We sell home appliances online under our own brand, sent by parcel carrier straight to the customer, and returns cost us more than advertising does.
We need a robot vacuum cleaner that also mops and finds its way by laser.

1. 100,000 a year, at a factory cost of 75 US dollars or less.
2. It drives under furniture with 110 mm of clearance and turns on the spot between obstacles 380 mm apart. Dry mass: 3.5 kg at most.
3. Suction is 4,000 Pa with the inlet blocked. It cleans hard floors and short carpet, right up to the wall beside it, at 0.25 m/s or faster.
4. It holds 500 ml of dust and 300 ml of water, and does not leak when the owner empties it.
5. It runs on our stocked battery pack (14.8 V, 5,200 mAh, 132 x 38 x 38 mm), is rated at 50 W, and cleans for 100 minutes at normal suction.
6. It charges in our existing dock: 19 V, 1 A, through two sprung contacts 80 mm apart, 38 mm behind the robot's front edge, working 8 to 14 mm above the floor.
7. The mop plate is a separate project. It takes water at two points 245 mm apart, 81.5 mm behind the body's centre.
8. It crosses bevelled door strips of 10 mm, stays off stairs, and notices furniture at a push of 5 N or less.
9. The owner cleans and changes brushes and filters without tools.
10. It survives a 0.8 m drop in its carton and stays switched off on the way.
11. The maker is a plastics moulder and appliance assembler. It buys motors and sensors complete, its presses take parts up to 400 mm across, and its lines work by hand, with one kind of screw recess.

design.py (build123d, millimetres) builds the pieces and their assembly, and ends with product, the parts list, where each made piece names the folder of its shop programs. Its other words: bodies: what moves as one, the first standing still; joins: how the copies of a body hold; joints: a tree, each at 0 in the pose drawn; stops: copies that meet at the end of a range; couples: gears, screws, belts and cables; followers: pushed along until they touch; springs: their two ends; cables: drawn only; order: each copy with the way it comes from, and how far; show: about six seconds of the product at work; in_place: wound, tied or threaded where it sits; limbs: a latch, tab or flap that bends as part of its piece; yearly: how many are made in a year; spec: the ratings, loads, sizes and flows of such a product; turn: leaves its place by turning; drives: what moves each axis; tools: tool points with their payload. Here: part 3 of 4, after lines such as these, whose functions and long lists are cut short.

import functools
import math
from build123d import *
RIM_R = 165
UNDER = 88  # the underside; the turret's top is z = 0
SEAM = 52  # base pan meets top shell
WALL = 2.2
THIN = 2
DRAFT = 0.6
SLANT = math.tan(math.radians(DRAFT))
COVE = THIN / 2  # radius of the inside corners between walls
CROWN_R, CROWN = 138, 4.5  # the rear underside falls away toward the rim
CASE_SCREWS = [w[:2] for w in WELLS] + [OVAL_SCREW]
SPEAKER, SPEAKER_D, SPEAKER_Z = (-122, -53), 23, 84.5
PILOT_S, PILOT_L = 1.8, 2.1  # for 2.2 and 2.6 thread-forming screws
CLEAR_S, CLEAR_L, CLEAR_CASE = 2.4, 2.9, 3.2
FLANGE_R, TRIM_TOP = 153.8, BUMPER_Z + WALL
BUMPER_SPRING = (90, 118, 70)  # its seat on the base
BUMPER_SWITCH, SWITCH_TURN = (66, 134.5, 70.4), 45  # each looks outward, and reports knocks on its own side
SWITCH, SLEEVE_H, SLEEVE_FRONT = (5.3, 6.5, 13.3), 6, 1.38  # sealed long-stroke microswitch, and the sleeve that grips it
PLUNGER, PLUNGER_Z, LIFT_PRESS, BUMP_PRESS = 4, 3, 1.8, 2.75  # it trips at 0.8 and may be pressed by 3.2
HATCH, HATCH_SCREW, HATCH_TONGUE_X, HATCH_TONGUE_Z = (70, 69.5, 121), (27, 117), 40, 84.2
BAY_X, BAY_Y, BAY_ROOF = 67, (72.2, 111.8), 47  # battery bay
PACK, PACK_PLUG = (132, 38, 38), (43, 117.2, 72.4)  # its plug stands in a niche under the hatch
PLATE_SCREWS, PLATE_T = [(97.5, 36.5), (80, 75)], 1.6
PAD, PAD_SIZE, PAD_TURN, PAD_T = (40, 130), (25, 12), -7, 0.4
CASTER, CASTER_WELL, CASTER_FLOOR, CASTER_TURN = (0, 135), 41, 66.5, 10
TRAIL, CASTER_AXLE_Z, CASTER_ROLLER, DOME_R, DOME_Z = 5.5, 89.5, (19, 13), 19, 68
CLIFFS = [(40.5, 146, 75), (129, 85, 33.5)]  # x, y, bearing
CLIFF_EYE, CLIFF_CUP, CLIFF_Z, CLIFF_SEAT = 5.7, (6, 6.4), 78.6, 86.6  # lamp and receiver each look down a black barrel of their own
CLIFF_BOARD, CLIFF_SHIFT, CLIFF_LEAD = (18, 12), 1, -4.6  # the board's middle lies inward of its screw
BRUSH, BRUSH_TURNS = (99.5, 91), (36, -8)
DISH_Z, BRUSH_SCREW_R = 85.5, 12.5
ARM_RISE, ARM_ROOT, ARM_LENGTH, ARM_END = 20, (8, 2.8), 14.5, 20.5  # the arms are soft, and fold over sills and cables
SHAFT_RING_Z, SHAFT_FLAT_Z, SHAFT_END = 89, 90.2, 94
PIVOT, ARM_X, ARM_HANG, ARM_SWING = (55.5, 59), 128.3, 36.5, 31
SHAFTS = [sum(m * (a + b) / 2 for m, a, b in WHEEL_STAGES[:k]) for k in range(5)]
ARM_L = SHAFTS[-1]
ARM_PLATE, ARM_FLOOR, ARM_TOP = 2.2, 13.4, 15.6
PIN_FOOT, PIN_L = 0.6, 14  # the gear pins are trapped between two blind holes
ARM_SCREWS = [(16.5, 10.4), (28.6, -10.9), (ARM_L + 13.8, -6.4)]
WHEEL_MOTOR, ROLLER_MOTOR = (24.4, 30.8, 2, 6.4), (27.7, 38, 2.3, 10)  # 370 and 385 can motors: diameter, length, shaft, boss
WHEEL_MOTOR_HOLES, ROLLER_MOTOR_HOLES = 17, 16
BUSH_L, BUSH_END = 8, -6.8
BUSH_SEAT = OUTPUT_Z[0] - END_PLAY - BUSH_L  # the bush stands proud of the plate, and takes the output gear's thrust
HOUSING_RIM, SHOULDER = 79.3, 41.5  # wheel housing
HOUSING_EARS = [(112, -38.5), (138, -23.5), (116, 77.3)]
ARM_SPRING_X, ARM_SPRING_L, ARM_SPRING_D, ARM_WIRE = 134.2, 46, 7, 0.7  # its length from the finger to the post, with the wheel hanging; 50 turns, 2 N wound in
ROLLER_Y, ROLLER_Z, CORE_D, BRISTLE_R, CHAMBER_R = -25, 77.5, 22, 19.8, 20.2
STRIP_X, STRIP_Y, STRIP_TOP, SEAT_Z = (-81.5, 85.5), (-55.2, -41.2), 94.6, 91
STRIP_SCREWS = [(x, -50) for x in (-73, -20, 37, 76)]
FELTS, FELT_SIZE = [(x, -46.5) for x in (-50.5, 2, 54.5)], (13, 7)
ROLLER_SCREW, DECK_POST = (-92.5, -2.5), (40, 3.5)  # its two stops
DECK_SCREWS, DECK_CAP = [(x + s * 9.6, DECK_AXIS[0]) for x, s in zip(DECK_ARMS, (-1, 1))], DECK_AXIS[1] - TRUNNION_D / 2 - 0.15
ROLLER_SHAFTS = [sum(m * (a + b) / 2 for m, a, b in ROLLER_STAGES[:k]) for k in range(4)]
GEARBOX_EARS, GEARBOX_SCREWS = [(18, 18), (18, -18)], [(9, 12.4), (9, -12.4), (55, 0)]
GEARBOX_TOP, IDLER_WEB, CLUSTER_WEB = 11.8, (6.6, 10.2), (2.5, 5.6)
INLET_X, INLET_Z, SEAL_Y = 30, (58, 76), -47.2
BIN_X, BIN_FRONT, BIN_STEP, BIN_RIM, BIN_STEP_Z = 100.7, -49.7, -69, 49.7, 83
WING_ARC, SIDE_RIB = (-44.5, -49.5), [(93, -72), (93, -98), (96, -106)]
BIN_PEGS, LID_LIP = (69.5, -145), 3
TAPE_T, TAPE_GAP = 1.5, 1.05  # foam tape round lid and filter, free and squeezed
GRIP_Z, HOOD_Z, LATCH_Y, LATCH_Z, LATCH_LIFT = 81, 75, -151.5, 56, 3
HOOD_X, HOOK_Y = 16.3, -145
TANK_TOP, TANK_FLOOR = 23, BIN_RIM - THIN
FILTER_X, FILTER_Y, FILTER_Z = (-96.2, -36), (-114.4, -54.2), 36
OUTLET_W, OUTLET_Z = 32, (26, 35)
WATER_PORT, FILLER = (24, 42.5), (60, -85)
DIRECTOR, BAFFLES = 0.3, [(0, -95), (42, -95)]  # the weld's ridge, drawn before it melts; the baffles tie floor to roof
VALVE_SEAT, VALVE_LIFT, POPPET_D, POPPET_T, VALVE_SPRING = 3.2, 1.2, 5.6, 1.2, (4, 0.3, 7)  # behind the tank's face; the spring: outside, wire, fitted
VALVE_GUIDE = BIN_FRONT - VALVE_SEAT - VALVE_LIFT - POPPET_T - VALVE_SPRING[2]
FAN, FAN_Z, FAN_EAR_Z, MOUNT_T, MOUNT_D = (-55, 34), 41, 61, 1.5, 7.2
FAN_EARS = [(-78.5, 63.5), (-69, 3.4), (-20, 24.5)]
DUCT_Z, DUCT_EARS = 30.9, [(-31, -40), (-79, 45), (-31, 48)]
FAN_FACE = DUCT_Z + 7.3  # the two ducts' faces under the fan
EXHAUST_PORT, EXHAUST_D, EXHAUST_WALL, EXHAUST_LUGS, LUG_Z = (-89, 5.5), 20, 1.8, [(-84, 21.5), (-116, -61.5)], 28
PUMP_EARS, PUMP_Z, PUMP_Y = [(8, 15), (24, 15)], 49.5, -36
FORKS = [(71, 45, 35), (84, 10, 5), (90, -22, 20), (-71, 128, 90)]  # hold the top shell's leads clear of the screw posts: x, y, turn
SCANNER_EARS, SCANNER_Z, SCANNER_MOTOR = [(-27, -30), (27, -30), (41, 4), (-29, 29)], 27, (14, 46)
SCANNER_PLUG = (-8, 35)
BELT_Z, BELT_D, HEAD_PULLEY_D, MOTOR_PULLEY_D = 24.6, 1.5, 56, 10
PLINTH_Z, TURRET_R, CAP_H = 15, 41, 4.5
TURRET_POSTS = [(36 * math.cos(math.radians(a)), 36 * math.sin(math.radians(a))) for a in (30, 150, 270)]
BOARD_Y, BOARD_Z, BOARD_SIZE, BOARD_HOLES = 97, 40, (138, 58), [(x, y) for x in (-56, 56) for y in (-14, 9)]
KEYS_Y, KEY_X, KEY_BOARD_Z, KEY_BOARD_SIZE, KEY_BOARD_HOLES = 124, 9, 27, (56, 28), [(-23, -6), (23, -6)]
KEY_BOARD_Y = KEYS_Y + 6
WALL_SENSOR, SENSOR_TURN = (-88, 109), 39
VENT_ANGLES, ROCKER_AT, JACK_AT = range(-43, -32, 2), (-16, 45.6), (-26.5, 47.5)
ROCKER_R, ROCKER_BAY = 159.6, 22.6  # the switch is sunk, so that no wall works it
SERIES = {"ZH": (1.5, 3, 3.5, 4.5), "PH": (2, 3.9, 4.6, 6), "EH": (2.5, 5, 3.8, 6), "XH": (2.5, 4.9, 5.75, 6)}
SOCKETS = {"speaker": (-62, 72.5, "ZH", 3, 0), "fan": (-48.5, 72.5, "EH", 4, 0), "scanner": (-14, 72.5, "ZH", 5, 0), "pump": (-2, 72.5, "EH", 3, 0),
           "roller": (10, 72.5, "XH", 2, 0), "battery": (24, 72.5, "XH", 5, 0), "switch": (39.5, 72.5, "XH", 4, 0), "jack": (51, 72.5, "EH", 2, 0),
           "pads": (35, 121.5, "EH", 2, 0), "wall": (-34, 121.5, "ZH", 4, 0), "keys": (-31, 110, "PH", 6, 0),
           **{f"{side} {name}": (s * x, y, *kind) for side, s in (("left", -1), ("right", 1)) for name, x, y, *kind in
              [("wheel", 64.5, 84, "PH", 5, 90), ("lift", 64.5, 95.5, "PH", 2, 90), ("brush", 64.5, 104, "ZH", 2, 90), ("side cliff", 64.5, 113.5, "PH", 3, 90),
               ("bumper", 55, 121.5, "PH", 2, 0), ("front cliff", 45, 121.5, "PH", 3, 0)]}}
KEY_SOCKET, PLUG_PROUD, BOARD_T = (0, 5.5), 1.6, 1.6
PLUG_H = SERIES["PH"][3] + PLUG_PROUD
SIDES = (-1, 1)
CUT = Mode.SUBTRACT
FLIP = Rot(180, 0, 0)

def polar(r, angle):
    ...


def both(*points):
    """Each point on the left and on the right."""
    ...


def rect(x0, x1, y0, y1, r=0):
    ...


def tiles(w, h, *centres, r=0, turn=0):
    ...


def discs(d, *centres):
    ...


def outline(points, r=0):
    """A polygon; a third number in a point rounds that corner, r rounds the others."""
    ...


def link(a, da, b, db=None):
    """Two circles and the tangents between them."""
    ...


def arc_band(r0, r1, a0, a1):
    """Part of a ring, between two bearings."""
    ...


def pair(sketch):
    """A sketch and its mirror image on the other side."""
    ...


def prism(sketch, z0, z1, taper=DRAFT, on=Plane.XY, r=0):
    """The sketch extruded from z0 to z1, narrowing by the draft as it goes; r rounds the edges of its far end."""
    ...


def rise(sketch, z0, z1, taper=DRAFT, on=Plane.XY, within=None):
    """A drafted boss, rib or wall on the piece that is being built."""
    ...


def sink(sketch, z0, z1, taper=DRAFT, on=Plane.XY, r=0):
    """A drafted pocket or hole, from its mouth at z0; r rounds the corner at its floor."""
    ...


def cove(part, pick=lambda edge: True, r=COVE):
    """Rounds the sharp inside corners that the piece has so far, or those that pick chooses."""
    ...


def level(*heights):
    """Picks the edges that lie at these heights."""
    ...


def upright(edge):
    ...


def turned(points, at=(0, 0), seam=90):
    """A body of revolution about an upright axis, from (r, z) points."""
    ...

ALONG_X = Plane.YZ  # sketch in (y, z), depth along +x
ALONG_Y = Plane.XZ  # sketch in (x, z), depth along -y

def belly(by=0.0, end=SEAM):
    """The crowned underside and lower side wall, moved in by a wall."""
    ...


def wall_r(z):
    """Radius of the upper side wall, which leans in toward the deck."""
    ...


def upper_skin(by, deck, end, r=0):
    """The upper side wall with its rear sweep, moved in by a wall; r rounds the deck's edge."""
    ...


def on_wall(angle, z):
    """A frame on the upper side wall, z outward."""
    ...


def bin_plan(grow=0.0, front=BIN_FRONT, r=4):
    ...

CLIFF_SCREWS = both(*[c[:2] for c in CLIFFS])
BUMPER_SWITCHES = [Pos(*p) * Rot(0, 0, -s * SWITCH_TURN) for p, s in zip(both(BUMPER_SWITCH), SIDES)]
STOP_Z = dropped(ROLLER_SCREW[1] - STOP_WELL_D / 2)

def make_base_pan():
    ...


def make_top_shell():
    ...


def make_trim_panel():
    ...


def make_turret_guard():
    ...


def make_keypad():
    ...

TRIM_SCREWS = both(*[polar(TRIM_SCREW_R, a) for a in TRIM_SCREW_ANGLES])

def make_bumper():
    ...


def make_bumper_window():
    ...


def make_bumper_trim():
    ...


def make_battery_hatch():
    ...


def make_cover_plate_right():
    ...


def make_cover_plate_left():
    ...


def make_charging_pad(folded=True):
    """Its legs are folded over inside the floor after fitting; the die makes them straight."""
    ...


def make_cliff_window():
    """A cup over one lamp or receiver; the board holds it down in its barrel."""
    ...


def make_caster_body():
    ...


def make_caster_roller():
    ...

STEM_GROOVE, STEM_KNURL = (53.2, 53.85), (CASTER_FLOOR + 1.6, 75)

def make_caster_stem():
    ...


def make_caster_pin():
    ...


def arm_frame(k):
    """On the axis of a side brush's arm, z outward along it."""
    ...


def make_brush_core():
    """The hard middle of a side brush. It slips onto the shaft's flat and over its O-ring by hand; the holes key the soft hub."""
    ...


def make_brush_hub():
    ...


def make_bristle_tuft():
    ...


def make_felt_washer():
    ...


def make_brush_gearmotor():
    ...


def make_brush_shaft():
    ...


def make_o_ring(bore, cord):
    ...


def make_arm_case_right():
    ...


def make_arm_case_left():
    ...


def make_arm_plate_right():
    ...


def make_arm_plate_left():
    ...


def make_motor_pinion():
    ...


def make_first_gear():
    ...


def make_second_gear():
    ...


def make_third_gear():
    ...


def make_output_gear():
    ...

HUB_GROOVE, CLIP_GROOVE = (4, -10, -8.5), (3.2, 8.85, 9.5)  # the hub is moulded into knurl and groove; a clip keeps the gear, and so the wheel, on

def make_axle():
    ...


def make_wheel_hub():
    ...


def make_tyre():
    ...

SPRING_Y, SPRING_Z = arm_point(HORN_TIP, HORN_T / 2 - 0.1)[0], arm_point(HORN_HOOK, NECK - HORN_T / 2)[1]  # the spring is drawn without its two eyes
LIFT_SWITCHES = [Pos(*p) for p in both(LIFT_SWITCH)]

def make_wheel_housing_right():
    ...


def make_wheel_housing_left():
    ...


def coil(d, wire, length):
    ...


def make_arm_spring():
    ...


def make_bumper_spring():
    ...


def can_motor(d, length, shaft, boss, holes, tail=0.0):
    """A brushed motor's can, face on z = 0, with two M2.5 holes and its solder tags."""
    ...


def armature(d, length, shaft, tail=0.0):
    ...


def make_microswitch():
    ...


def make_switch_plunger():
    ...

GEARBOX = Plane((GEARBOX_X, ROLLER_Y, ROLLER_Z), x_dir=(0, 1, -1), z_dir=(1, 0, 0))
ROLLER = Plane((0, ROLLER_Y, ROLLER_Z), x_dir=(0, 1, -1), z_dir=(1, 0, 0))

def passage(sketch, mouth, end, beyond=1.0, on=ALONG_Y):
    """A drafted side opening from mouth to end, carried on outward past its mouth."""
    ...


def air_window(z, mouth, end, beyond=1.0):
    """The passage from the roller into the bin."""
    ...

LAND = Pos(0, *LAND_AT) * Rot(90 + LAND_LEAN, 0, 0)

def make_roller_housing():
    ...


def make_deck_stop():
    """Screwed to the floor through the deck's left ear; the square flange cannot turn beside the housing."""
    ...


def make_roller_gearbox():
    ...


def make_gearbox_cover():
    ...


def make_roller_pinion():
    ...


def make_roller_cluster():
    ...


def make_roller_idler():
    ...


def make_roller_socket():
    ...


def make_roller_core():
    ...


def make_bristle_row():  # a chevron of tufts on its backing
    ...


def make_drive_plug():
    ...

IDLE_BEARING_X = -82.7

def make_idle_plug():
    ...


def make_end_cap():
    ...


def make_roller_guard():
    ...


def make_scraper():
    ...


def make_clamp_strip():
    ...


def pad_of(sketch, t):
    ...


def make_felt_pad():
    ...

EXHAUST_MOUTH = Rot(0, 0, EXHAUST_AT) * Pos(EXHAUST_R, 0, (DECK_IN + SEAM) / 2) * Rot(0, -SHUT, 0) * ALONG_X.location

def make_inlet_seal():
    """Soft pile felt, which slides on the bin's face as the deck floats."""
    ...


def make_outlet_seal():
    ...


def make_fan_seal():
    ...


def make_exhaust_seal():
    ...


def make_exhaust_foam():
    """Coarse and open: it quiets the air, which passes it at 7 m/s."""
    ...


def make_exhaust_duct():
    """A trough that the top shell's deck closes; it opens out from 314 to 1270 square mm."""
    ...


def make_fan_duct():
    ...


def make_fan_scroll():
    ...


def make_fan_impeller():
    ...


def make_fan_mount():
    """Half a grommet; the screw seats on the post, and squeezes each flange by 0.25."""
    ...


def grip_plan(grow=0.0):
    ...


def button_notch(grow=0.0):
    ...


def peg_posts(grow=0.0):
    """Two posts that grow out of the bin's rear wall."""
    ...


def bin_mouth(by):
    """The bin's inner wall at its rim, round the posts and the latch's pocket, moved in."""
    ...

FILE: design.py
def make_bin_body():
    step = lambda by: prism(rect(-120, 120, -80, 0) - rect(by - BIN_X - 0.3, BIN_X + 0.3 - by, -100, BIN_STEP - by, 4.5 - by), UNDER + 1, BIN_STEP_Z - by, 2)
    grip = lambda by: prism(grip_plan(by), UNDER + 0.1, GRIP_Z - by, 12)
    outer = belly(0, BIN_RIM) & prism(bin_plan(), BIN_RIM, UNDER + 1)
    room = belly(THIN, BIN_RIM - 1) & prism(bin_plan(-THIN, BIN_FRONT - THIN, 2), BIN_RIM - 1, UNDER)
    within = belly(0.8, BIN_RIM - 1)
    with BuildPart() as p:
        add(outer - step(0) - grip(0))
        add(room - step(THIN) - grip(THIN + 0.4), mode=CUT)
        rise(peg_posts(), UNDER, BIN_RIM, within=within)
        rise(rect(-22.5, 22.5, -170, -139.5, 4) - rect(-20.5, 20.5, -175, -141.5, 2), GRIP_Z - 1, BIN_RIM, within=within)  # the latch's pocket
        cove(p.part)
        rise(pair(rect(BIN_X - 1, BIN_X + 2.5, -108, BIN_FRONT - 5, 1)), BIN_RIM, BIN_RIM + THIN, 0)  # rails
        sink(discs(3.5, *both(BIN_PEGS)), BIN_RIM, 81)
        rise(tiles(1.3, 46, *both((INLET_X + 1, -97))), UNDER - 1, UNDER - 5, 0)  # guide the dust toward the rear
        rise(pair(link(SIDE_RIB[0], 1.4, SIDE_RIB[1]) + link(SIDE_RIB[1], 1.42, SIDE_RIB[2])), UNDER - 1, UNDER - 6)
        # two wings cover the joints with the body
        rise(pair(arc_band(RIM_R + 0.25, RIM_R + 2.1, *WING_ARC) + arc_band(RIM_R - 1, RIM_R + 1, -47.8, WING_ARC[1])), BIN_RIM, UNDER - CROWN - 2)
        # the latch's guides and screw well
        rise(tiles(3.2, 1.4, *both((19.8, LATCH_Y - 2), (19.8, LATCH_Y + 2))), GRIP_Z - 1, BIN_RIM + 3)
        rise(discs(14.6, (0, LATCH_Y)), GRIP_Z - 1, 72)
        sink(discs(11, (0, LATCH_Y)), GRIP_Z, 74)
        sink(discs(5.6, (0, LATCH_Y)), 74, 72, 0)
        add(button_notch() - prism(discs(15.4, (0, LATCH_Y)), 70, 90, 0), mode=CUT)
        add(air_window(INLET_Z, BIN_FRONT, BIN_FRONT - 3), mode=CUT)
    return p.part


def tank_skin(by, z0, z1):
    return upper_skin(by, z0, z1) & prism(bin_plan(-by, BIN_FRONT - by, 4 - by), BIN_RIM + 1, z0 - 1)


def filter_plan(grow=0.0):
    return rect(FILTER_X[0] - grow, FILTER_X[1] + grow, FILTER_Y[0] - grow, FILTER_Y[1] + grow, 2 + grow)


def latch_shaft(grow=0.0):
    return tiles(15 + 2 * grow, 4.2 + 2 * grow, (0, HOOK_Y), r=0.8 + grow)


def tank_ports(beyond=1.0):
    air = rect(FAN[0] - OUTLET_W / 2, FAN[0] + OUTLET_W / 2, *OUTLET_Z, 2)
    return [passage(air, -BIN_FRONT, -FILTER_Y[1] + 1.5, beyond), passage(discs(6.4, WATER_PORT), -BIN_FRONT, -BIN_FRONT + 2.6, beyond)]


def filler_recess(grow=0.0):
    """For the plug, its tab, and a fingertip behind the tab."""
    return link(FILLER, 20 + 2 * grow, (FILLER[0], FILLER[1] - 21), 15 + 2 * grow)


def make_tank_shell():
    roof, rim, x = TANK_TOP + THIN, TANK_FLOOR - DIRECTOR, WATER_PORT[0]
    with BuildPart() as p:
        add(tank_skin(0, TANK_TOP, rim))
        add(tank_skin(THIN, roof, TANK_FLOOR + 1), mode=CUT)
        rise(rect(-101, FILTER_X[1] + 2.2, FILTER_Y[0] - 2.2, BIN_FRONT, 3) + latch_shaft(2.2), roof - 0.5, rim, within=tank_skin(0.7, TANK_TOP, BIN_RIM))
        sink(filter_plan(), TANK_FLOOR, roof)
        sink(latch_shaft(0.25), TANK_FLOOR, TANK_TOP)
        rise(tiles(1.9, 64, *BAFFLES, r=0.9), roof - 0.5, rim)
        # a dip hood, open only along the floor, lets the pump empty the tank; its cross wall guides the poppet and seats the spring
        rise(rect(x - 7, x + 7, VALVE_GUIDE - 7, BIN_FRONT - 1) - rect(x - 5.4, x + 5.4, VALVE_GUIDE - 5.4, 0), roof - 0.5, TANK_FLOOR - 0.8)
        rise(rect(x - 6, x + 6, VALVE_GUIDE - 1.7, VALVE_GUIDE + 0.17), roof - 0.5, TANK_FLOOR - 0.8)
        rise(filler_recess(2), roof, roof + 3, 0)
        cove(p.part, upright, 1.2)
        cove(p.part, level(roof))
        rise(tiles(1.3, 44, *[(x, -90) for x in (-84, -66, -48)]), roof, FILTER_Z)  # the filter rests on these
        cove(p.part, level(roof), COVE / 2)
        sink(link(WATER_PORT, 2.4, (x, TANK_FLOOR), 2.6), -VALVE_GUIDE - 1, 2 - VALVE_GUIDE, 0, ALONG_Y)
        sink(filler_recess(), TANK_TOP, TANK_TOP + 3, 0)
        sink(discs(13, FILLER), TANK_TOP, roof + 3, 0)
        add(tank_ports(), mode=CUT)
    return p.part


def make_tank_floor():
    plan = lambda by: bin_plan(-by, BIN_FRONT - by, 4 - by * 0.7) & discs(2 * (wall_r(TANK_FLOOR) - by))
    with BuildPart() as p:
        rise(plan(0), TANK_FLOOR, BIN_RIM, 0)
        rise(bin_mouth(TAPE_GAP) - bin_mouth(2.35) + filter_plan(1.3), BIN_RIM, BIN_RIM + LID_LIP, 0)  # carries the lid's seal
        tongue = plan(2.25) - plan(3.6) - rect(-24.5, 24.5, -170, -137.5) - tiles(16, 20, (WATER_PORT[0], BIN_FRONT)) - rect(-110, -30, -118, -40) - pair(rect(106, 120, -130, -110))
        rise(tongue, TANK_FLOOR, TANK_FLOOR - 1.5, 0)  # locates the shell for welding
        # energy directors: a closed ridge under the outer wall, round the filter's pocket and round the latch's shaft, and one under each baffle
        for ridge in (plan(0.7) - plan(1.4), filter_plan(1.4) - filter_plan(0.7), latch_shaft(1.5) - latch_shaft(0.8), tiles(0.7, 62, *BAFFLES)):
            rise(ridge, TANK_FLOOR, TANK_FLOOR - DIRECTOR, 40)
        rise(tiles(2.1, 1.6, (WATER_PORT[0], VALVE_GUIDE - 0.8)), TANK_FLOOR, WATER_PORT[1] + 1.2)  # closes the poppet's guide
        rise(discs(3.25, *both(BIN_PEGS)), BIN_RIM, BIN_RIM + 6)
        sink(filter_plan(), BIN_RIM + LID_LIP, TANK_FLOOR)
        sink(latch_shaft(0.25), TANK_FLOOR, BIN_RIM, 0)
    return p.part


def make_lid_seal():
    lip = bin_mouth(TAPE_GAP)
    with BuildSketch() as tape:
        add(lip)
        offset(amount=TAPE_T)
        add(lip, mode=CUT)
    with BuildPart() as p:
        rise(tape.sketch, BIN_RIM, BIN_RIM + LID_LIP, 0)
    return p.part


def make_filter_seal():
    return pad_of(filter_plan(TAPE_T - 1.1) - filter_plan(-1.1), 8)


FILTER_MIDDLE = (sum(FILTER_X) / 2, sum(FILTER_Y) / 2)


def make_fine_filter():
    (x0, x1), (y0, y1) = FILTER_X, FILTER_Y
    pleats = [(x0 + 2.6 + k * (x1 - x0 - 5.2) / 44, FILTER_Z + (0.5 if k % 2 else 6.7)) for k in range(45)]
    with BuildPart() as p:
        rise(filter_plan(-1.1) - rect(x0 + 2.8, x1 - 2.8, y0 + 2.8, y1 - 2.8), FILTER_Z, FILTER_Z + 9, 0)
        rise(outline(pleats + [(x, z + 1.8) for x, z in pleats[::-1]]), -y1 + 2.6, -y0 - 2.6, 0, ALONG_Y)
        rise(tiles(x1 - x0 - 3, 1.6, FILTER_MIDDLE), FILTER_Z + 0.2, FILTER_Z + 9, 0)
        rise(tiles(20, 1.6, FILTER_MIDDLE), FILTER_Z + 9, FILTER_Z + 12.8, 0)  # it is pulled out by this tab
    return p.part


def make_filter_sponge():
    return pad_of(filter_plan(0.3) - tiles(21.6, 2, FILTER_MIDDLE, r=0.9), 4)


def make_mesh_frame():
    (x0, x1), (y0, y1) = FILTER_X, FILTER_Y
    w, h = (x1 - x0 - 8) / 2, (y1 - y0 - 8) / 2
    with BuildPart() as p:
        rise(filter_plan(0.3), FILTER_Z + 13.3, BIN_RIM + 2.5, 0)  # soft, and oversize to stay in
        sink(tiles(w, h, *[((x0 + x1) / 2 + a * (w / 2 + 1), (y0 + y1) / 2 + b * (h / 2 + 1)) for a in SIDES for b in SIDES], r=1.5), FILTER_Z + 13.3, BIN_RIM + 2.5, 0)
        rise(tiles(1.8, 16, ((x0 + x1) / 2, (y0 + y1) / 2)), BIN_RIM + 2.5, BIN_RIM + 8)  # finger tab
    return p.part


def make_filter_mesh():
    return pad_of(filter_plan(-0.8), 0.3)

def make_inlet_flap():
    return pad_of(tiles(2 * INLET_X + 6, INLET_Z[1] - INLET_Z[0] + 8, r=2), 0.1)  # hangs shut, and opens at about 170 Pa


def make_filler_plug():
    with BuildPart() as p:
        add(turned([(0, 0.6), (9.2, 0.6), (9.2, 3), (6.8, 3), (6.8, 5.1), (7.1, 5.4), (5.8, 7.4), (4.8, 7.4), (4.7, 2.4), (0, 2.4)]))
        rise(link((0, -6), 9, (0, -14)), 0.6, 1.8, 0)  # pull tab
        sink(discs(0.6), 0.6, 2.4, 0)  # vents the tank
    return p.part


def make_water_valve():
    """The valve's rubber body: its bore seals on the pump's spigot, and its inner lip is the poppet's seat."""
    seat = VALVE_SEAT - 0.05
    with BuildPart() as p:
        add(turned([(1.9, -1.2), (4.5, -1.2), (4.5, 0), (3.45, 0), (3.45, 2.1), (3.75, 2.4), (2.4, seat), (1.8, seat), (1.3, 1.6), (1.3, -0.2)]))
    return p.part


def make_valve_poppet():
    """The spigot holds it open while the bin is home; it has shut before the spigot leaves the seal."""
    end = POPPET_T + VALVE_SPRING[2] + 3.6
    with BuildPart() as p:
        add(turned([(0, 0), (POPPET_D / 2, 0), (POPPET_D / 2, POPPET_T), (1.6, POPPET_T), (1.55, POPPET_T + 1), (1.1, POPPET_T + 1.5), (1, end - 0.3), (0.7, end), (0, end)]))
    return p.part


def make_valve_spring():
    return coil(*VALVE_SPRING)


def make_latch():
    rear, front, under = -161.4, -142.3, HOOD_Z - THIN
    with BuildPart() as p:
        rise(rect(-18, 18, rear + 1.4, front, 1) + rect(-HOOD_X, HOOD_X, -166.8, rear + 2, 1), under, HOOD_Z, 0)  # face and finger hood
        rise(outline([(-9.9, rear + 1), (9.9, rear + 1), (9.9, front, 4), (-9.9, front, 4)]) + rect(-HOOD_X, HOOD_X, rear, rear + THIN) + pair(rect(HOOD_X - THIN, HOOD_X, -166.8, rear + 1)), under, LATCH_Z)
        sink(discs(15.6, (0, LATCH_Y)), HOOD_Z, 58)  # the spring's room
        rise(discs(5.5, (0, LATCH_Y)), 58, 74.05)
        sink(discs(PILOT_L, (0, LATCH_Y)), 74.05, 60)
        hook = outline([(HOOK_Y - 2.2, 56.5), (HOOK_Y + 2.2, 56.5), (HOOK_Y + 1.85, 22.7), (HOOK_Y - 1.2, 19.8), (HOOK_Y - 1.85, 19.8)])
        rise(hook, -8, 8, 0, ALONG_X, prism(tiles(14.4, 20, (0, HOOK_Y)), 56.5, 19))
    return p.part


LATCH_SPRING = (8, 0.5, 14)  # outside, wire, fitted


def make_latch_spring():
    return coil(*LATCH_SPRING)


PUMP_OUTLETS = [(WATER_PORT[0] + s * 15, PUMP_Y, WATER_PORT[1]) for s in SIDES]


def make_pump():
    (x, z), tip = WATER_PORT, VALVE_SEAT + VALVE_LIFT - BIN_FRONT
    with BuildPart() as p:
        rise(tiles(18, 14, (x, PUMP_Y), r=1.5), z - 7, PUMP_Z, 0)
        rise(discs(12, WATER_PORT), 29, 12, 0, ALONG_Y)
        rise(link(PUMP_EARS[0], 6, PUMP_EARS[1]) + rect(x - 8, x + 8, -30, PUMP_EARS[0][1]), PUMP_Z - 1.5, PUMP_Z, 0)  # its bracket
        rise(discs(3, WATER_PORT), 43, tip, 0, ALONG_Y)
        chamfer(p.faces().sort_by(Axis.Y)[0].edges(), 0.3)
        rise(discs(3, (PUMP_Y, z)), PUMP_OUTLETS[0][0], PUMP_OUTLETS[1][0], 0, ALONG_X)
        sink(discs(1.6, WATER_PORT), 40, tip, 0, ALONG_Y)
        sink(tiles(4, 1.1, WATER_PORT), tip - 1.2, tip, 0, ALONG_Y)  # the water comes in here, past the poppet
        for s, outlet in zip(SIDES, PUMP_OUTLETS):
            sink(discs(1.6, (PUMP_Y, z)), outlet[0], x + s * 6, 0, ALONG_X)
        sink(discs(CLEAR_S, *PUMP_EARS), PUMP_Z - 2, PUMP_Z, 0)
    return p.part


# ---- Scanner and other bought units, and the boards
def make_scanner_base():
    with BuildPart() as p:
        with BuildSketch() as plate:
            add(link((0, 0), 66, SCANNER_MOTOR, 28))
            for x, y in SCANNER_EARS:
                add(link((x, y), 7, (x * 0.7, y * 0.7), 10))
        rise(plate.sketch, SCANNER_Z, SCANNER_Z + THIN, 0)
        rise(discs(60), SCANNER_Z + THIN, SCANNER_Z + 6.5, 0)  # coil and receiver board
        rise(discs(24.4, SCANNER_MOTOR), SCANNER_Z + THIN, SCANNER_Z + 15, 0)
        rise(tiles(12, 5, SCANNER_PLUG), SCANNER_Z + THIN, SCANNER_Z + 7.5, 0)
        sink(discs(25.1), SCANNER_Z, SCANNER_Z + 5, 0)
        sink(discs(2.1, SCANNER_MOTOR), SCANNER_Z, SCANNER_Z + 12, 0)
        sink(discs(CLEAR_S, *SCANNER_EARS), SCANNER_Z, SCANNER_Z + THIN, 0)
    return p.part


def pulley(d, flange):
    """(r, z) points of a groove for the round belt."""
    return [(flange, BELT_Z - 1.8), (flange, BELT_Z - 1), (d / 2, BELT_Z - 0.85), (d / 2, BELT_Z + 0.85), (flange, BELT_Z + 1), (flange, BELT_Z + 1.8)]


def make_scanner_head():
    with BuildPart() as p:
        add(turned([(0, 3), (30, 3, 1.5), (30, 19), (29, 19), *pulley(HEAD_PULLEY_D, 29), (12.5, BELT_Z + 1.8), (12.5, SCANNER_Z + 4.9), (0, SCANNER_Z + 4.9)]))
        sink(tiles(30, 8.5, (0, 9.6), r=2), -31, -22, 0, ALONG_Y)
        rise(discs(6.4, (-9, 9.6)) + discs(7.6, (8, 9.6)), -22, -26.5, 0, ALONG_Y)  # laser and camera
    return p.part


def make_scanner_pulley():
    with BuildPart() as p:
        add(turned([(0, BELT_Z - 1.8), *pulley(MOTOR_PULLEY_D, 6), (1, BELT_Z + 1.8), (1, SCANNER_Z + 11.9), (0, SCANNER_Z + 11.9)]))
    return p.part


def make_scanner_belt():
    run = lambda by: link((0, 0), HEAD_PULLEY_D + by, SCANNER_MOTOR, MOTOR_PULLEY_D + by)
    with BuildPart() as p:
        rise(run(2 * BELT_D) - run(0), BELT_Z - BELT_D / 2, BELT_Z + BELT_D / 2, 0)
    return p.part


def make_battery_pack():
    with BuildPart() as p:
        rise(tiles(PACK[1], PACK[2], r=9), -PACK[0] / 2, PACK[0] / 2, 0, ALONG_X)
        fillet(p.faces().sort_by(Axis.X)[0].edges() + p.faces().sort_by(Axis.X)[-1].edges(), 1)
    return p.part


def make_speaker():
    with BuildPart() as p:
        add(turned([(0, -1.5), (5, -1.8), (9.5, 0), (SPEAKER_D / 2, 0), (SPEAKER_D / 2, -2.8), (7, -3.5), (7, -6), (0, -6)]))
    return p.part


def make_wall_sensor():
    with BuildPart() as p:
        rise(link((0, 0), 6, (0, 6), 8), 0, 1.6, 0)
        rise(rect(-9, 9, 4, 11, 1), 0, 8, 0)
        rise(discs(4, *both((4.5, 4))), -11, -12.5, 0, ALONG_Y)
        sink(discs(CLEAR_S), 0, 1.6, 0)
    return p.part


def board(size, holes=(), t=BOARD_T, r=3):
    with BuildPart() as p:
        rise(tiles(*size, r=r), 0, t, 0)
        if holes:
            sink(discs(CLEAR_S, *holes), 0, t, 0)
    return p.part


def make_main_board():
    return board(BOARD_SIZE, BOARD_HOLES)


def make_key_board():
    return board(KEY_BOARD_SIZE, KEY_BOARD_HOLES)


def make_cliff_board():
    return board(CLIFF_BOARD, [(0, CLIFF_SHIFT)], 1, 1)


def make_rocker_switch():
    with BuildPart() as p:
        rise(tiles(21, 15), 0, 2, 0)
        rise(tiles(19, 12.7), 0, -11, 0)
        rise(tiles(0.8, 4.8, *both((3.5, 0))), -11, -17.1, 0)
        rise(outline([(-8.3, 2), (8.3, 2), (8.3, 5.1), (-8.3, 3.1)]), -5, 5, 0, ALONG_Y)
    return p.part


def make_charging_socket():
    with BuildPart() as p:
        add(turned([(0, -13), (3.25, -13), (3.25, -8), (4, -8), (4, 0), (5, 0), (5, 2), (2.85, 2), (2.85, -7), (1, -7), (1, 0), (0, 0)]))
    return p.part


def make_socket_nut():
    with BuildPart() as p:
        with BuildSketch():
            RegularPolygon(6.5, 6, major_radius=False)
            Circle(4, mode=CUT)
        extrude(amount=4)
    return p.part


def make_connector(series, ways):
    """A keyed header with its plug in it."""
    pitch, ends, depth, high = SERIES[series]
    w = (ways - 1) * pitch + ends
    with BuildPart() as p:
        rise(tiles(w, depth), 0, high, 0)
        rise(tiles(w - 1, depth - 1), high, high + PLUG_PROUD, 0)
        sink(tiles(w - 3, 1, (0, depth / 2)), 2, high, 0)
    return p.part


def make_battery_plug():
    """A panel socket that is snapped in from inside, with the pack's plug in it."""
    barb = outline([(7, 0.05), (8, 0.05), (7.45, 2.5), (7, 2.5)])
    with BuildPart() as p:
        rise(tiles(14.9, 5.8), -WALL, 6, 0)
        rise(tiles(18, 5.8), -WALL, -WALL - 1.2, 0)
        rise(tiles(13.9, 4.8), 6, PLUG_H, 0)
        rise(pair(barb), -1.5, 1.5, 0, ALONG_Y)
        sink(tiles(0.7, 7, *both((6.2, 0))), -1.5, PLUG_H, 0)
    return p.part


# ---- Standard parts
def cross_recess(top, d):
    for turn in (0, 90):
        wing = outline([(-0.5 * d, top + 0.1), (0.5 * d, top + 0.1), (0.15 * d, top - 0.5 * d), (-0.15 * d, top - 0.5 * d)])
        sink(wing, -0.1 * d, 0.1 * d, 0, ALONG_Y.rotated((0, 0, turn)))


def make_screw(d, length, head=None, point=True):
    """A pan-head screw with a cross recess."""
    r, high, tip = (head or 1.9 * d) / 2, 0.83 * d, ((0.1 * d, 0.8 * d) if point else (0.38 * d, 0.3))
    with BuildPart() as p:
        add(turned([(0, -length), (tip[0], -length), (d / 2, tip[1] - length), (d / 2, 0), (r, 0), (r, 0.4 * d if r < 1.2 * d else 0.7),
                    *([(0.95 * d, 0.7)] if r >= 1.2 * d else []), (0.64 * d, high), (0, high)]))
        cross_recess(high, d)
    return p.part


def make_countersunk_screw(length):
    with BuildPart() as p:
        add(turned([(0, -length), (0.4, -length), (1.1, 1 - length), (1.1, -1.2), (2.1, -0.2), (2.1, 0), (0, 0)]))
        cross_recess(0, 2.2)
    return p.part


def make_ring(bore, outside, length):
    return pad_of(discs(outside) - discs(bore), length)


def make_bearing_outer_ring():
    """With its shields, and the balls between them."""
    with BuildPart() as p:
        add(turned([(3.7, 0), (4.5, 0), (4.5, 4), (3.7, 4), (3.7, 3.7), (2.85, 3.7), (2.85, 0.3), (3.7, 0.3)]))
    return p.part


def make_pin(d, length):
    with BuildPart() as p:
        Cylinder(d / 2, length, align=(Align.CENTER, Align.CENTER, Align.MIN))
        chamfer(p.edges().filter_by(GeomType.CIRCLE), 0.2)
    return p.part


def make_e_clip():
    return pad_of(discs(7) - discs(3.2) - rect(0, 6, -1.4, 1.4), 0.6)


# ---- Where the pieces stand
ARMS = [Plane((s * ARM_X, *PIVOT), x_dir=(0, *polar(1, 180 - ARM_HANG)), z_dir=(s, 0, 0)).location for s in SIDES]
BRUSHES = [Pos(*centre, UNDER) * Rot(0, 0, turn) for centre, turn in zip(both(BRUSH), BRUSH_TURNS)]
SWIVEL = Pos(*CASTER) * Rot(0, 0, CASTER_TURN)
CASTER_AXLE = SWIVEL * Pos(TRAIL, 0, CASTER_AXLE_Z) * Rot(90, 0, 0)
CLIFF_PLACES = [Pos(s * x, y) * Rot(0, 0, s * (bearing - 90)) for x, y, bearing in CLIFFS for s in SIDES]
PAD_PLACES = [Pos(s * PAD[0], PAD[1], UNDER - PAD_T) * Rot(0, 0, s * PAD_TURN) for s in SIDES]
DRIVE, ROLL = GEARBOX.location, ROLLER.location
ROLLER_MOTOR_AT = DRIVE * Pos(ROLLER_SHAFTS[3], 0)
ROCKER = Rot(0, 0, ROCKER_AT[0]) * Pos(ROCKER_R + (SEAM + 0.5 - ROCKER_AT[1]) * SLANT, 0, ROCKER_AT[1]) * Rot(0, -DRAFT, 0) * ALONG_X.location
SENSOR_AT = Pos(*WALL_SENSOR, 31) * Rot(0, 0, SENSOR_TURN)
FLAP_AT, FLAP_ROOT = Pos(0, BIN_FRONT - THIN - 18.3 * SLANT, sum(INLET_Z) / 2) * Rot(90 + DRAFT, 0, 0), -9.5
PLUG_KINDS = sorted({socket[2:4] for socket in SOCKETS.values()})


def facing_rear(x, y, z, lean=0.0):
    return Pos(x, y, z) * Rot(90 + lean, 0, 0)


def down(points, z):
    """Screws that go in toward the deck."""
    return [Pos(*p, z) for p in points]


def up(points, z):
    """Screws that go in toward the underside."""
    return [Pos(*p, z) * FLIP for p in points]


def plugs(series, ways):
    piece = make_connector(series, ways)
    return [Pos(x, y, BOARD_Z - BOARD_T) * Rot(180, 0, turn) * piece for x, y, *kind, turn in SOCKETS.values() if kind == [series, ways]]


def at(places, piece):
    return [place * piece for place in places]


def on_arms(piece, *places):
    return [arm * place * piece for arm in ARMS for place in places or [Location()]]


if __name__ == "__main__":
    small, medium, long_, sunk = make_screw(2.2, 6.5), make_screw(2.6, 8), make_screw(2.6, 10), make_countersunk_screw(6.5)
    machine_screw, long_sunk = make_screw(2.5, 5, 5, False), make_countersunk_screw(8)
    switch, plunger = make_microswitch(), make_switch_plunger()
    inner_ring, outer_ring = make_ring(4, 5.6, 4), make_bearing_outer_ring()
    bearing_places = [DRIVE * Pos(0, 0, GEARBOX_TOP - 0.4), ROLL * Pos(0, 0, IDLE_BEARING_X)]
    assembly = Compound(children=[
        Location() * make_base_pan(),  # Base pan-1
        Location() * make_top_shell(),  # Top shell-1
        Location() * make_trim_panel(),  # Trim panel-1
        Location() * make_turret_guard(),  # Turret guard-1
        Location() * make_keypad(),  # Keypad-1
        *at(down(both(*CASE_SCREWS), SEAM + WALL), long_),  # Case screw
        *at(down(TURRET_POSTS, PLINTH_Z + WALL), make_screw(2.2, 8)),  # Turret screw
        Location() * make_battery_hatch(),  # Battery hatch-1
        *at(down(both(HATCH_SCREW), UNDER - 0.1), sunk),  # Hatch screw
        Location((0, sum(BAY_Y) / 2, BAY_ROOF + PACK[2] / 2)) * make_battery_pack(),  # Battery pack-1
        Location(PACK_PLUG) * make_battery_plug(),  # Battery plug-1
        Location() * make_cover_plate_left(),  # Cover plate left-1
        Location() * make_cover_plate_right(),  # Cover plate right-1
        *at(down(both(*PLATE_SCREWS), UNDER - 0.1), sunk),  # Plate screw
        *at(PAD_PLACES, make_charging_pad()),  # Charging pad
        *at([place * Pos(s * CLIFF_EYE, 0) for place in CLIFF_PLACES for s in SIDES], make_cliff_window()),  # Cliff window
        *at([place * Pos(0, -CLIFF_SHIFT, CLIFF_Z - 1) for place in CLIFF_PLACES], make_cliff_board()),  # Cliff board
        *at(up(CLIFF_SCREWS, CLIFF_Z - 1), small),  # Cliff screw
        Location((*SPEAKER, SPEAKER_Z)) * make_speaker(),  # Speaker-1
        Location() * make_bumper(),  # Bumper-1
        Location() * make_bumper_window(),  # Bumper window-1
        Location() * make_bumper_trim(),  # Bumper trim-1
        *at(down(TRIM_SCREWS, TRIM_TOP - 0.1), sunk),  # Trim screw
        *at([Pos(*seat) * Rot(-90, 0, 0) for seat in both(BUMPER_SPRING)], make_bumper_spring()),  # Bumper spring
        *at(BUMPER_SWITCHES, switch),  # Bumper switch
        *at(BUMPER_SWITCHES, plunger),  # Bumper plunger
        SWIVEL * make_caster_body(),  # Caster body-1
        SWIVEL * make_caster_stem(),  # Caster stem-1
        SWIVEL * Pos(0, 0, STEM_GROOVE[0] + 0.025) * make_e_clip(),  # Stem clip-1
        CASTER_AXLE * make_caster_roller(),  # Caster roller-1
        CASTER_AXLE * make_caster_pin(),  # Caster pin-1
        *at([Pos(*c) for c in both(BRUSH)], make_brush_gearmotor()),  # Brush gearmotor
        *at([place * Pos(0, 0, -UNDER) for place in BRUSHES], make_brush_shaft()),  # Brush shaft
        *at(down([(x + s * BRUSH_SCREW_R, y) for x, y in both(BRUSH) for s in SIDES], DISH_Z), machine_screw),  # Gearmotor screw
        *at(down(both(BRUSH), DISH_Z), make_felt_washer()),  # Felt washer
        *at(down(both(BRUSH), SHAFT_RING_Z), make_o_ring(3, 1.2)),  # Shaft ring
        *at(BRUSHES, make_brush_core()),  # Brush core
        *at(BRUSHES, make_brush_hub()),  # Brush hub
        *at([place * arm_frame(k).offset(ARM_LENGTH).location for place in BRUSHES for k in range(3)], make_bristle_tuft()),  # Bristle tuft
        Location() * make_wheel_housing_left(),  # Wheel housing left-1
        Location() * make_wheel_housing_right(),  # Wheel housing right-1
        *at(up([(s * x, y) for s in SIDES for x, y in HOUSING_EARS], HOUSING_RIM - WALL), medium),  # Housing screw
        ARMS[0] * make_arm_case_left(),  # Arm case left-1
        ARMS[1] * make_arm_case_right(),  # Arm case right-1
        ARMS[0] * make_arm_plate_left(),  # Arm plate left-1
        ARMS[1] * make_arm_plate_right(),  # Arm plate right-1
        *[arm * Pos(x, s * y, ARM_TOP - 0.1) * long_sunk for arm, s in zip(ARMS, SIDES) for x, y in ARM_SCREWS],  # Arm screw
        *on_arms(can_motor(*WHEEL_MOTOR, WHEEL_MOTOR_HOLES, 6.5)),  # Wheel motor
        *on_arms(armature(*WHEEL_MOTOR[:3], 6.5)),  # Wheel armature
        *on_arms(machine_screw, *[Pos(0, s * WHEEL_MOTOR_HOLES / 2, ARM_PLATE) for s in SIDES]),  # Wheel motor screw
        *on_arms(make_motor_pinion()),  # Motor pinion
        *on_arms(make_pin(2, PIN_L), *[Pos(x, 0, PIN_FOOT) for x in SHAFTS[1:4]]),  # Gear pin
        *on_arms(make_first_gear(), Pos(SHAFTS[1], 0)),  # First gear
        *on_arms(make_second_gear(), Pos(SHAFTS[2], 0)),  # Second gear
        *on_arms(make_third_gear(), Pos(SHAFTS[3], 0)),  # Third gear
        *on_arms(make_output_gear(), Pos(ARM_L, 0)),  # Output gear
        *on_arms(make_ring(5.02, 8, BUSH_L), Pos(ARM_L, 0, BUSH_SEAT)),  # Axle bush
        *on_arms(make_axle(), Pos(ARM_L, 0)),  # Axle
        *on_arms(make_e_clip(), Pos(ARM_L, 0, CLIP_GROOVE[1] + 0.025) * Rot(0, 0, 180)),  # Axle clip
        *on_arms(make_wheel_hub(), Pos(ARM_L, 0)),  # Wheel hub
        *on_arms(make_tyre(), Pos(ARM_L, 0)),  # Tyre
        *at([facing_rear(s * ARM_SPRING_X, SPRING_Y, SPRING_Z) for s in SIDES], make_arm_spring()),  # Arm spring
        *at(LIFT_SWITCHES, switch),  # Lift switch
        *at([place * Pos(0, -LIFT_PRESS) for place in LIFT_SWITCHES], plunger),  # Lift plunger
        Location() * make_roller_housing(),  # Roller housing-1
        *at(up(DECK_SCREWS, DECK_CAP) + up([DECK_POST], ROLLER_Z - WALL), make_screw(2.6, 8, 10)),  # Deck screw
        Location(ROLLER_SCREW) * make_deck_stop(),  # Deck stop-1
        Location((*ROLLER_SCREW, STOP_Z + WALL)) * medium,  # Stop screw-1
        DRIVE * make_roller_gearbox(),  # Roller gearbox-1
        *at([DRIVE * place for place in down(GEARBOX_EARS, THIN)], small),  # Gearbox screw
        DRIVE * make_gearbox_cover(),  # Gearbox cover-1
        *at([DRIVE * place for place in down(GEARBOX_SCREWS, GEARBOX_TOP + THIN - 0.1)], sunk),  # Cover screw
        ROLLER_MOTOR_AT * can_motor(*ROLLER_MOTOR, ROLLER_MOTOR_HOLES),  # Roller motor-1
        ROLLER_MOTOR_AT * armature(*ROLLER_MOTOR[:3]),  # Roller armature-1
        *at([ROLLER_MOTOR_AT * Pos(0, s * ROLLER_MOTOR_HOLES / 2, THIN) for s in SIDES], machine_screw),  # Roller motor screw
        ROLLER_MOTOR_AT * make_roller_pinion(),  # Roller pinion-1
        *at([DRIVE * Pos(x, 0, PIN_FOOT) for x in ROLLER_SHAFTS[1:3]], make_pin(2, PIN_L)),  # Roller gear pin
        DRIVE * Pos(ROLLER_SHAFTS[2], 0) * make_roller_cluster(),  # Roller cluster-1
        DRIVE * Pos(ROLLER_SHAFTS[1], 0) * make_roller_idler(),  # Roller idler-1
        DRIVE * make_roller_socket(),  # Roller socket-1
        *at(bearing_places, inner_ring),  # Bearing inner ring
        *at(bearing_places, outer_ring),  # Bearing outer ring
        ROLL * make_roller_core(),  # Roller core-1
        *at([ROLL * Rot(0, 0, 90 * k) for k in range(4)], make_bristle_row()),  # Bristle row
        ROLL * make_drive_plug(),  # Drive plug-1
        ROLL * make_idle_plug(),  # Idle plug-1
        ROLL * Rot(0, 0, 45) * make_end_cap(),  # End cap-1
        Location() * make_roller_guard(),  # Roller guard-1
        Location() * make_scraper(),  # Scraper-1
        Location() * make_clamp_strip(),  # Clamp strip-1
        *at(down(STRIP_SCREWS, STRIP_TOP - 0.5), long_sunk),  # Strip screw
        *at(down(FELTS, STRIP_TOP - 0.5), make_felt_pad()),  # Felt pad
        LAND * make_inlet_seal(),  # Inlet seal-1
        Location() * make_pump(),  # Pump-1
        *at(up(PUMP_EARS, PUMP_Z - 1.5), small),  # Pump screw
        Location() * make_fan_scroll(),  # Fan scroll-1
        Location(FAN) * make_fan_impeller(),  # Fan impeller-1
        *at(down(FAN_EARS, FAN_EAR_Z) + up(FAN_EARS, FAN_EAR_Z - THIN), make_fan_mount()),  # Fan mount
        *at(up(FAN_EARS, FAN_EAR_Z - THIN - MOUNT_T), make_screw(2.6, 8, 8)),  # Fan screw
        Location() * make_exhaust_duct(),  # Exhaust duct-1
        *at(down(EXHAUST_LUGS, LUG_Z + THIN), small),  # Exhaust screw
        Location((*EXHAUST_PORT, FAN_FACE)) * make_exhaust_seal(),  # Exhaust seal-1
        EXHAUST_MOUTH * make_exhaust_foam(),  # Exhaust foam-1
        Location() * make_fan_duct(),  # Fan duct-1
        *at(down(DUCT_EARS, DUCT_Z), small),  # Duct screw
        Location((*FAN, FAN_FACE)) * make_fan_seal(),  # Fan seal-1
        facing_rear(FAN[0], SEAL_Y, DUCT_Z) * make_outlet_seal(),  # Outlet seal-1
        Location() * make_scanner_base(),  # Scanner base-1
        Location() * make_scanner_head(),  # Scanner head-1
        Location(SCANNER_MOTOR) * make_scanner_pulley(),  # Scanner pulley-1
        Location() * make_scanner_belt(),  # Scanner belt-1
        *at(down(SCANNER_EARS, SCANNER_Z + THIN), small),  # Scanner screw
        Location((0, BOARD_Y, BOARD_Z), (0, 180, 0)) * make_main_board(),  # Main board-1
        *at(up([(x, BOARD_Y + y) for x, y in BOARD_HOLES], BOARD_Z - BOARD_T), small),  # Board screw
        *plugs("ZH", 2),  # Plug ZH2
        *plugs("ZH", 3),  # Plug ZH3
        *plugs("ZH", 4),  # Plug ZH4
        *plugs("ZH", 5),  # Plug ZH5
        *plugs("PH", 2),  # Plug PH2
        *plugs("PH", 3),  # Plug PH3
        *plugs("PH", 5),  # Plug PH5
        *plugs("PH", 6),  # Plug PH6
        *plugs("EH", 2),  # Plug EH2
        *plugs("EH", 3),  # Plug EH3
        *plugs("EH", 4),  # Plug EH4
        *plugs("XH", 2),  # Plug XH2
        *plugs("XH", 4),  # Plug XH4
        *plugs("XH", 5),  # Plug XH5
        Location((0, KEY_BOARD_Y, KEY_BOARD_Z)) * make_key_board(),  # Key board-1
        Location((KEY_SOCKET[0], KEY_BOARD_Y + KEY_SOCKET[1], KEY_BOARD_Z + BOARD_T)) * make_connector("PH", 6),  # Key plug-1
        *at(down([(x, KEY_BOARD_Y + y) for x, y in KEY_BOARD_HOLES], KEY_BOARD_Z + BOARD_T), small),  # Key board screw
        SENSOR_AT * make_wall_sensor(),  # Wall sensor-1
        SENSOR_AT * Pos(0, 0, 1.6) * small,  # Sensor screw-1
        ROCKER * make_rocker_switch(),  # Power switch-1
        on_wall(*JACK_AT).location * make_charging_socket(),  # Charging socket-1
        on_wall(*JACK_AT).location * Pos(0, 0, -WALL - 4.15) * make_socket_nut(),  # Socket nut-1
        Location() * make_bin_body(),  # Bin body-1
        FLAP_AT * make_inlet_flap(),  # Inlet flap-1
        Location() * make_tank_shell(),  # Tank shell-1
        Location() * make_tank_floor(),  # Tank floor-1
        Location() * make_lid_seal(),  # Lid seal-1
        Location((*FILLER, TANK_TOP)) * make_filler_plug(),  # Filler plug-1
        facing_rear(WATER_PORT[0], BIN_FRONT - 0.05, WATER_PORT[1]) * make_water_valve(),  # Water valve-1
        facing_rear(WATER_PORT[0], VALVE_GUIDE + VALVE_SPRING[2] + POPPET_T, WATER_PORT[1]) * make_valve_poppet(),  # Valve poppet-1
        facing_rear(WATER_PORT[0], VALVE_GUIDE + VALVE_SPRING[2], WATER_PORT[1]) * make_valve_spring(),  # Valve spring-1
        Location() * make_fine_filter(),  # Fine filter-1
        Location((0, 0, FILTER_Z + 0.5)) * make_filter_seal(),  # Filter seal-1
        Location((0, 0, FILTER_Z + 9)) * make_filter_sponge(),  # Filter sponge-1
        Location((0, 0, FILTER_Z + 13)) * make_filter_mesh(),  # Filter mesh-1
        Location() * make_mesh_frame(),  # Mesh frame-1
        Location() * make_latch(),  # Latch-1
        Location((0, LATCH_Y, 58)) * make_latch_spring(),  # Latch spring-1
        Location((0, LATCH_Y, 74.05)) * make_screw(2.6, 8, 7.4),  # Latch screw-1
    ])


# ---- The product
BLACK, GLOSS, WHITE, BLUE = "#2b2c2e plastic", "#141416 plastic", "white plastic", "#5c8cbc clear plastic"
FROSTED = "#8fa9c6 plastic"
X, Y, Z = [1, 0, 0], [0, 1, 0], [0, 0, 1]
DECKWARD, REAR, LEFT = [0, 0, -1], [0, -1, 0], [-1, 0, 0]
HANDS = list(zip((1, 2), ("left", "right"), SIDES, ARMS))


def made(material, finish, *names, **more):
    return {n: {"folder": n.lower().replace(" ", "_"), "material": material, "finish": finish, **more} for n in names}


def bought(what, *names, **more):
    return {n: {"bought": what, **more} for n in names}


def tapped(*holes):
    return [{"male": False, "d": 2.5, "pitch": 0.45, "from": [x, y, z], "to": [x, y, z - 4]} for x, y, z in holes]


def self_cutting(d, pitch, top, length):
    return [{"male": True, "d": d, "pitch": -pitch, "from": [0, 0, top], "to": [0, 0, -length]}]


def copies(name, last, first=1):
    return [f"{name}-{k}" for k in range(first, last + 1)]


def share(name, k, count):
    """The copies of a piece that belong to side k."""
    return copies(name, k * count, (k - 1) * count + 1)


def point(place, *local):
    return [round(v, 3) for v in (place * Pos(*local)).position]


def hinge(name, on, where, axis=X, **more):
    return {"name": name, "type": "hinge", "on": on, "moves": name, "at": where, "axis": axis, **more}


def slide(name, on, where, axis, stroke, **more):
    return {"name": name, "type": "slide", "on": on, "moves": name, "at": where, "axis": axis, "range": [0, stroke], **more}


def mesh(follows, drive, follower_teeth, driver_teeth, *between):
    return {"follows": follows, "drive": drive, "ratio": -driver_teeth / follower_teeth, "between": list(between)}


def put(names, way=Z, travel=40, **more):
    return {"put": [names] if isinstance(names, str) else names, "from": way, "travel": travel, **more}


def group(name, first, *steps):
    return {"group": name, "steps": [{"put": [first] if isinstance(first, str) else first}, *steps]}


def wheel_module(k, side, s, arm):
    out, inward = [s, 0, 0], [-s, 0, 0]
    return [group(f"{side} wheel", f"Axle-{k}", put(f"Wheel hub-{k}", inward), put(f"Tyre-{k}", inward)),
            group(f"{side} arm", f"Arm plate {side}-1", put([f"Axle bush-{k}", *share("Gear pin", k, 3)], out), put([f"Wheel motor-{k}", f"Wheel armature-{k}"], inward),
                  put(share("Wheel motor screw", k, 2), out), put(f"Motor pinion-{k}", out), put(f"First gear-{k}", out), put(f"Second gear-{k}", out), put(f"@{side} wheel", inward, 50),
                  put(f"Output gear-{k}", out), put(f"Axle clip-{k}", [0, *polar(1, 180 - ARM_HANG)], 20), put(f"Third gear-{k}", out), put(f"Arm case {side}-1", out), put(share("Arm screw", k, 3), out)),
            group(f"{side} module", f"Wheel housing {side}-1", put([f"Lift switch-{k}", f"Lift plunger-{k}"], DECKWARD),
                  put(f"@{side} arm", Z, 80, turn={"at": point(arm, 0, 0, 0), "axis": X, "angle": 15}), put(f"Arm spring-{k}", DECKWARD)),
            put(f"@{side} module", DECKWARD, 90), put(share("Housing screw", k, 3), DECKWARD, 70)]


def lead(d, colour, *points, start=DECKWARD, end=Z, last="frame"):
    """A cable through points, leaving the first along start and reaching the last along end."""
    ways = [start, *[list((Vector(*b) - Vector(*a)).normalized()) for a, b in zip(points, points[2:])], end]
    on = ["frame"] * (len(points) - 1) + [last]
    return {"d": d, "finish": colour, "through": [[b, [round(v, 2) for v in p], [round(v, 2) for v in w]] for b, p, w in zip(on, points, ways)]}

def pins(name):
    """Where the cores leave a plug of the main board."""
    x, y, series, ways, turn = SOCKETS[name]
    pitch, _, _, high = SERIES[series]
    return [tuple(Vector(x, y, BOARD_Z - BOARD_T - high - PLUG_PROUD) + Vector(*polar(pitch * ((ways - 1) / 2 - k), -turn))) for k in range(ways)]


def row(place, count, pitch):
    """Terminals side by side along a place's x."""
    return [point(place, pitch * (k - (count - 1) / 2), 0, 0) for k in range(count)]


def harness(name, d, way, terminals, **ends):
    """One core from each pin of a plug to its terminal, bundled along the way."""
    spread = [Vector(0, 0, 0)] + [Vector(0, 0, d).rotate(Axis((0, 0, 0), Vector(*way[-1]) - Vector(*way[0])), 72 * k) for k in range(5)]
    return [lead(d, f"{colour} plastic", pin, *[tuple(Vector(*p) + off) for p in way], terminal, **ends)
            for pin, terminal, off, colour in zip(pins(name), terminals, spread, ("red", "black", "yellow", "blue", "white", "green"))]


def forked(z):
    """The way through the top shell's three forks on the right."""
    return [(x, y, z) for x, y, turn in FORKS[:3]]


def side_leads(k, side, s, arm):
    way = lambda *points: [(s * x, y, z) for x, y, z in points]
    tags = lambda place: [point(place, 0, -SWITCH[1] - 3, z) for z in (-5, -1)]
    pads = lambda place: row(place * Pos(0, CLIFF_LEAD - CLIFF_SHIFT, CLIFF_Z - 1), 3, 3.6)
    return [*harness(f"{side} wheel", 1, way((72, 81, 25.5), (83, 70, 36)), row(arm * Pos(0, -9.25, -WHEEL_MOTOR[1] - 6.5), 5, 2), end=[s, 0, 0], last=f"{side} arm"),
            *harness(f"{side} lift", 0.9, way((72, 93, 25.5), (118, 52, 26), (134, 36, 27)), tags(LIFT_SWITCHES[k - 1]), end=Y),
            *harness(f"{side} brush", 1, way((72, 102, 25.5), (90, 94, 32)), row(Pos(s * BRUSH[0], BRUSH[1], 44), 2, 16)),
            *harness(f"{side} side cliff", 0.9, way((71, 109, 25.5), (84, 99, 33), (106, 104, 38), (122, 90, 55)), pads(CLIFF_PLACES[k + 1])),
            *harness(f"{side} front cliff", 0.9, way((44, 129, 25.5), (42, 140, 40)), pads(CLIFF_PLACES[k - 1])),
            *harness(f"{side} bumper", 0.9, way((55, 128, 25.5), (54, 131, 40), (51, 122, 57)), tags(BUMPER_SWITCHES[k - 1]), end=[*polar(1, 90 - s * SWITCH_TURN), 0])]


PLUG_NAMES = [f"Plug {series}{ways}" for series, ways in PLUG_KINDS]
PLUGS = [c for name, kind in zip(PLUG_NAMES, PLUG_KINDS) for c in copies(name, sum(v[2:4] == kind for v in SOCKETS.values()))]
WHEEL_MOTOR_NAME = "370 brushed DC motor 12 V 5 W 5200 rpm with Hall encoder, knurled shaft"
ROLLER_MOTOR_NAME = "385 brushed DC motor 14.4 V 10 W 7300 rpm, knurled shaft"
GEARMOTOR_NAME = "geared DC motor 12 V 1.5 W, 40:1, 150 rpm, 5 mm shaft with flat and groove"
FAN_NAME = "brushless motor 14.4 V 28 W 30000 rpm with centrifugal fan 4000 Pa, ball bearings and driver"
SCANNER_NAME = "360 degree triangulation laser scanner 5 V 1.5 W with its DC motor and belt drive"
SWITCH_NAME = "sealed subminiature long-stroke microswitch 30 V 0.1 A, pin plunger with 3.2 mm of travel"

product = {
    "name": "Laser-navigating robot vacuum and mop",
    "yearly": 100000,
    "pieces": {
        **made("ABS", BLACK, "Base pan", "Battery hatch", "Cover plate left", "Cover plate right", "Wheel housing left", "Wheel housing right", "Wheel hub",
               "Roller housing", "Gearbox cover", "Roller guard", "Clamp strip", "Fan duct", "Exhaust duct", "Deck stop", "End cap"),
        **made("PA6-GF30", GLOSS, "Arm case left", "Arm case right", "Arm plate left", "Arm plate right"),
        **made("PC-ABS", GLOSS, "Top shell", "Trim panel", "Turret guard", "Bumper", "Bumper trim"),
        **made("PC", "#1c1014 plastic", "Bumper window", "Cliff window"),  # passes infrared
        **made("PC", BLUE, "Bin body", "Tank shell"),
        **made("PC", FROSTED, "Tank floor"),
        **made("TPE", FROSTED, "Mesh frame"),
        **made("ABS", "#e0501e plastic", "Latch"),
        **made("ABS", "#34497f plastic", "Roller core"),
        **made("acetal (POM)", GLOSS, "Caster body", "Caster roller", "Drive plug", "Idle plug", "Roller gearbox"),
        **made("acetal (POM)", WHITE, "Motor pinion", "Roller pinion", "Second gear", "Output gear", "Roller idler", "Brush core", "Valve poppet"),
        **made("TPE", "white rubber", "Brush hub"),
        **made("PA6", "#e8e0c8 plastic", "First gear", "Third gear", "Roller cluster", "Roller socket"),
        **made("TPE", "#55585e rubber", "Tyre"),
        **made("TPE", "#3a3b3d rubber", "Scraper"),
        **made("silicone", "#505256 rubber", "Keypad", "Filler plug", "Water valve", "Fan mount"),
        **made("PET", "clear", "Inlet flap", flexible=True),
        **made("foam", "#303030 foam", "Outlet seal", "Fan seal", "Exhaust seal", "Exhaust foam", "Filter sponge"),
        **made("felt", "#a4a6a6 felt", "Felt pad", "Felt washer"),
        **made("felt", "#303030 felt", "Inlet seal"),
        **made("brass C260", "nickel", "Charging pad", set=True),
        **made("cold-heading steel C10C", "zinc steel", "Axle", "Caster stem", "Caster pin"),
        **made("spring steel", "steel", "Arm spring", "Bumper spring"),
        **made("stainless steel 304", "stainless steel", "Latch spring", "Valve spring"),
        **made("FR4", "green", "Main board", "Key board", "Cliff board"),
        **bought("TAPPING 2.2x8", "Turret screw"),
        **bought("TAPPING 2.2x6.5", "Gearbox screw", "Pump screw", "Duct screw", "Exhaust screw", "Cliff screw", "Scanner screw", "Board screw", "Key board screw", "Sensor screw"),
        **bought("TAPPING 2.6x8", "Housing screw", "Stop screw"),
        **bought("TAPPING 2.6x10", "Case screw"),
        **bought("countersunk thread-forming screw 2.2 x 6.5, cross recess", "Hatch screw", "Plate screw", "Trim screw", "Cover screw",
                 material="steel", finish="blackened steel", threads=self_cutting(2.2, 0.99, -1.2, 6.5)),
        **bought("countersunk thread-forming screw 2.2 x 8, cross recess", "Strip screw", "Arm screw", material="steel", finish="blackened steel", threads=self_cutting(2.2, 0.99, -1.2, 8)),
        **bought("washer-head thread-forming screw 2.6 x 8, cross recess", "Latch screw", material="stainless steel", finish="stainless steel", threads=self_cutting(2.6, 1.17, 0, 8)),
        **bought("washer-head thread-forming screw 2.6 x 8, 8 mm flange, cross recess", "Fan screw", material="steel", finish="zinc steel", threads=self_cutting(2.6, 1.17, 0, 8)),
        **bought("washer-head thread-forming screw 2.6 x 8, 10 mm flange, cross recess", "Deck screw", material="steel", finish="zinc steel", threads=self_cutting(2.6, 1.17, 0, 8)),
        **bought("ISO7045 M2.5x5", "Gearmotor screw", "Wheel motor screw", "Roller motor screw"),  # with a thread-locking patch
        **bought("ISO2338 2x14", "Gear pin", "Roller gear pin"),
        **bought("DIN6799 3.2", "Stem clip", "Axle clip"), **bought("ORING 3x1.2", "Shaft ring"), **bought("BEARING 684", "Bearing inner ring", "Bearing outer ring"),
        **bought("sintered bronze bush 5 x 8 x 8", "Axle bush", material="sintered bronze", finish="bronze"),
        **bought("SWITCH rocker", "Power switch"), **bought("JACK 5.5x2.1", "Charging socket"), **bought("ISO4035 M8x1", "Socket nut"),
        **bought(WHEEL_MOTOR_NAME, "Wheel motor", finish="zinc steel", grams=38, threads=tapped(*[(0, s * WHEEL_MOTOR_HOLES / 2, 0) for s in SIDES])),
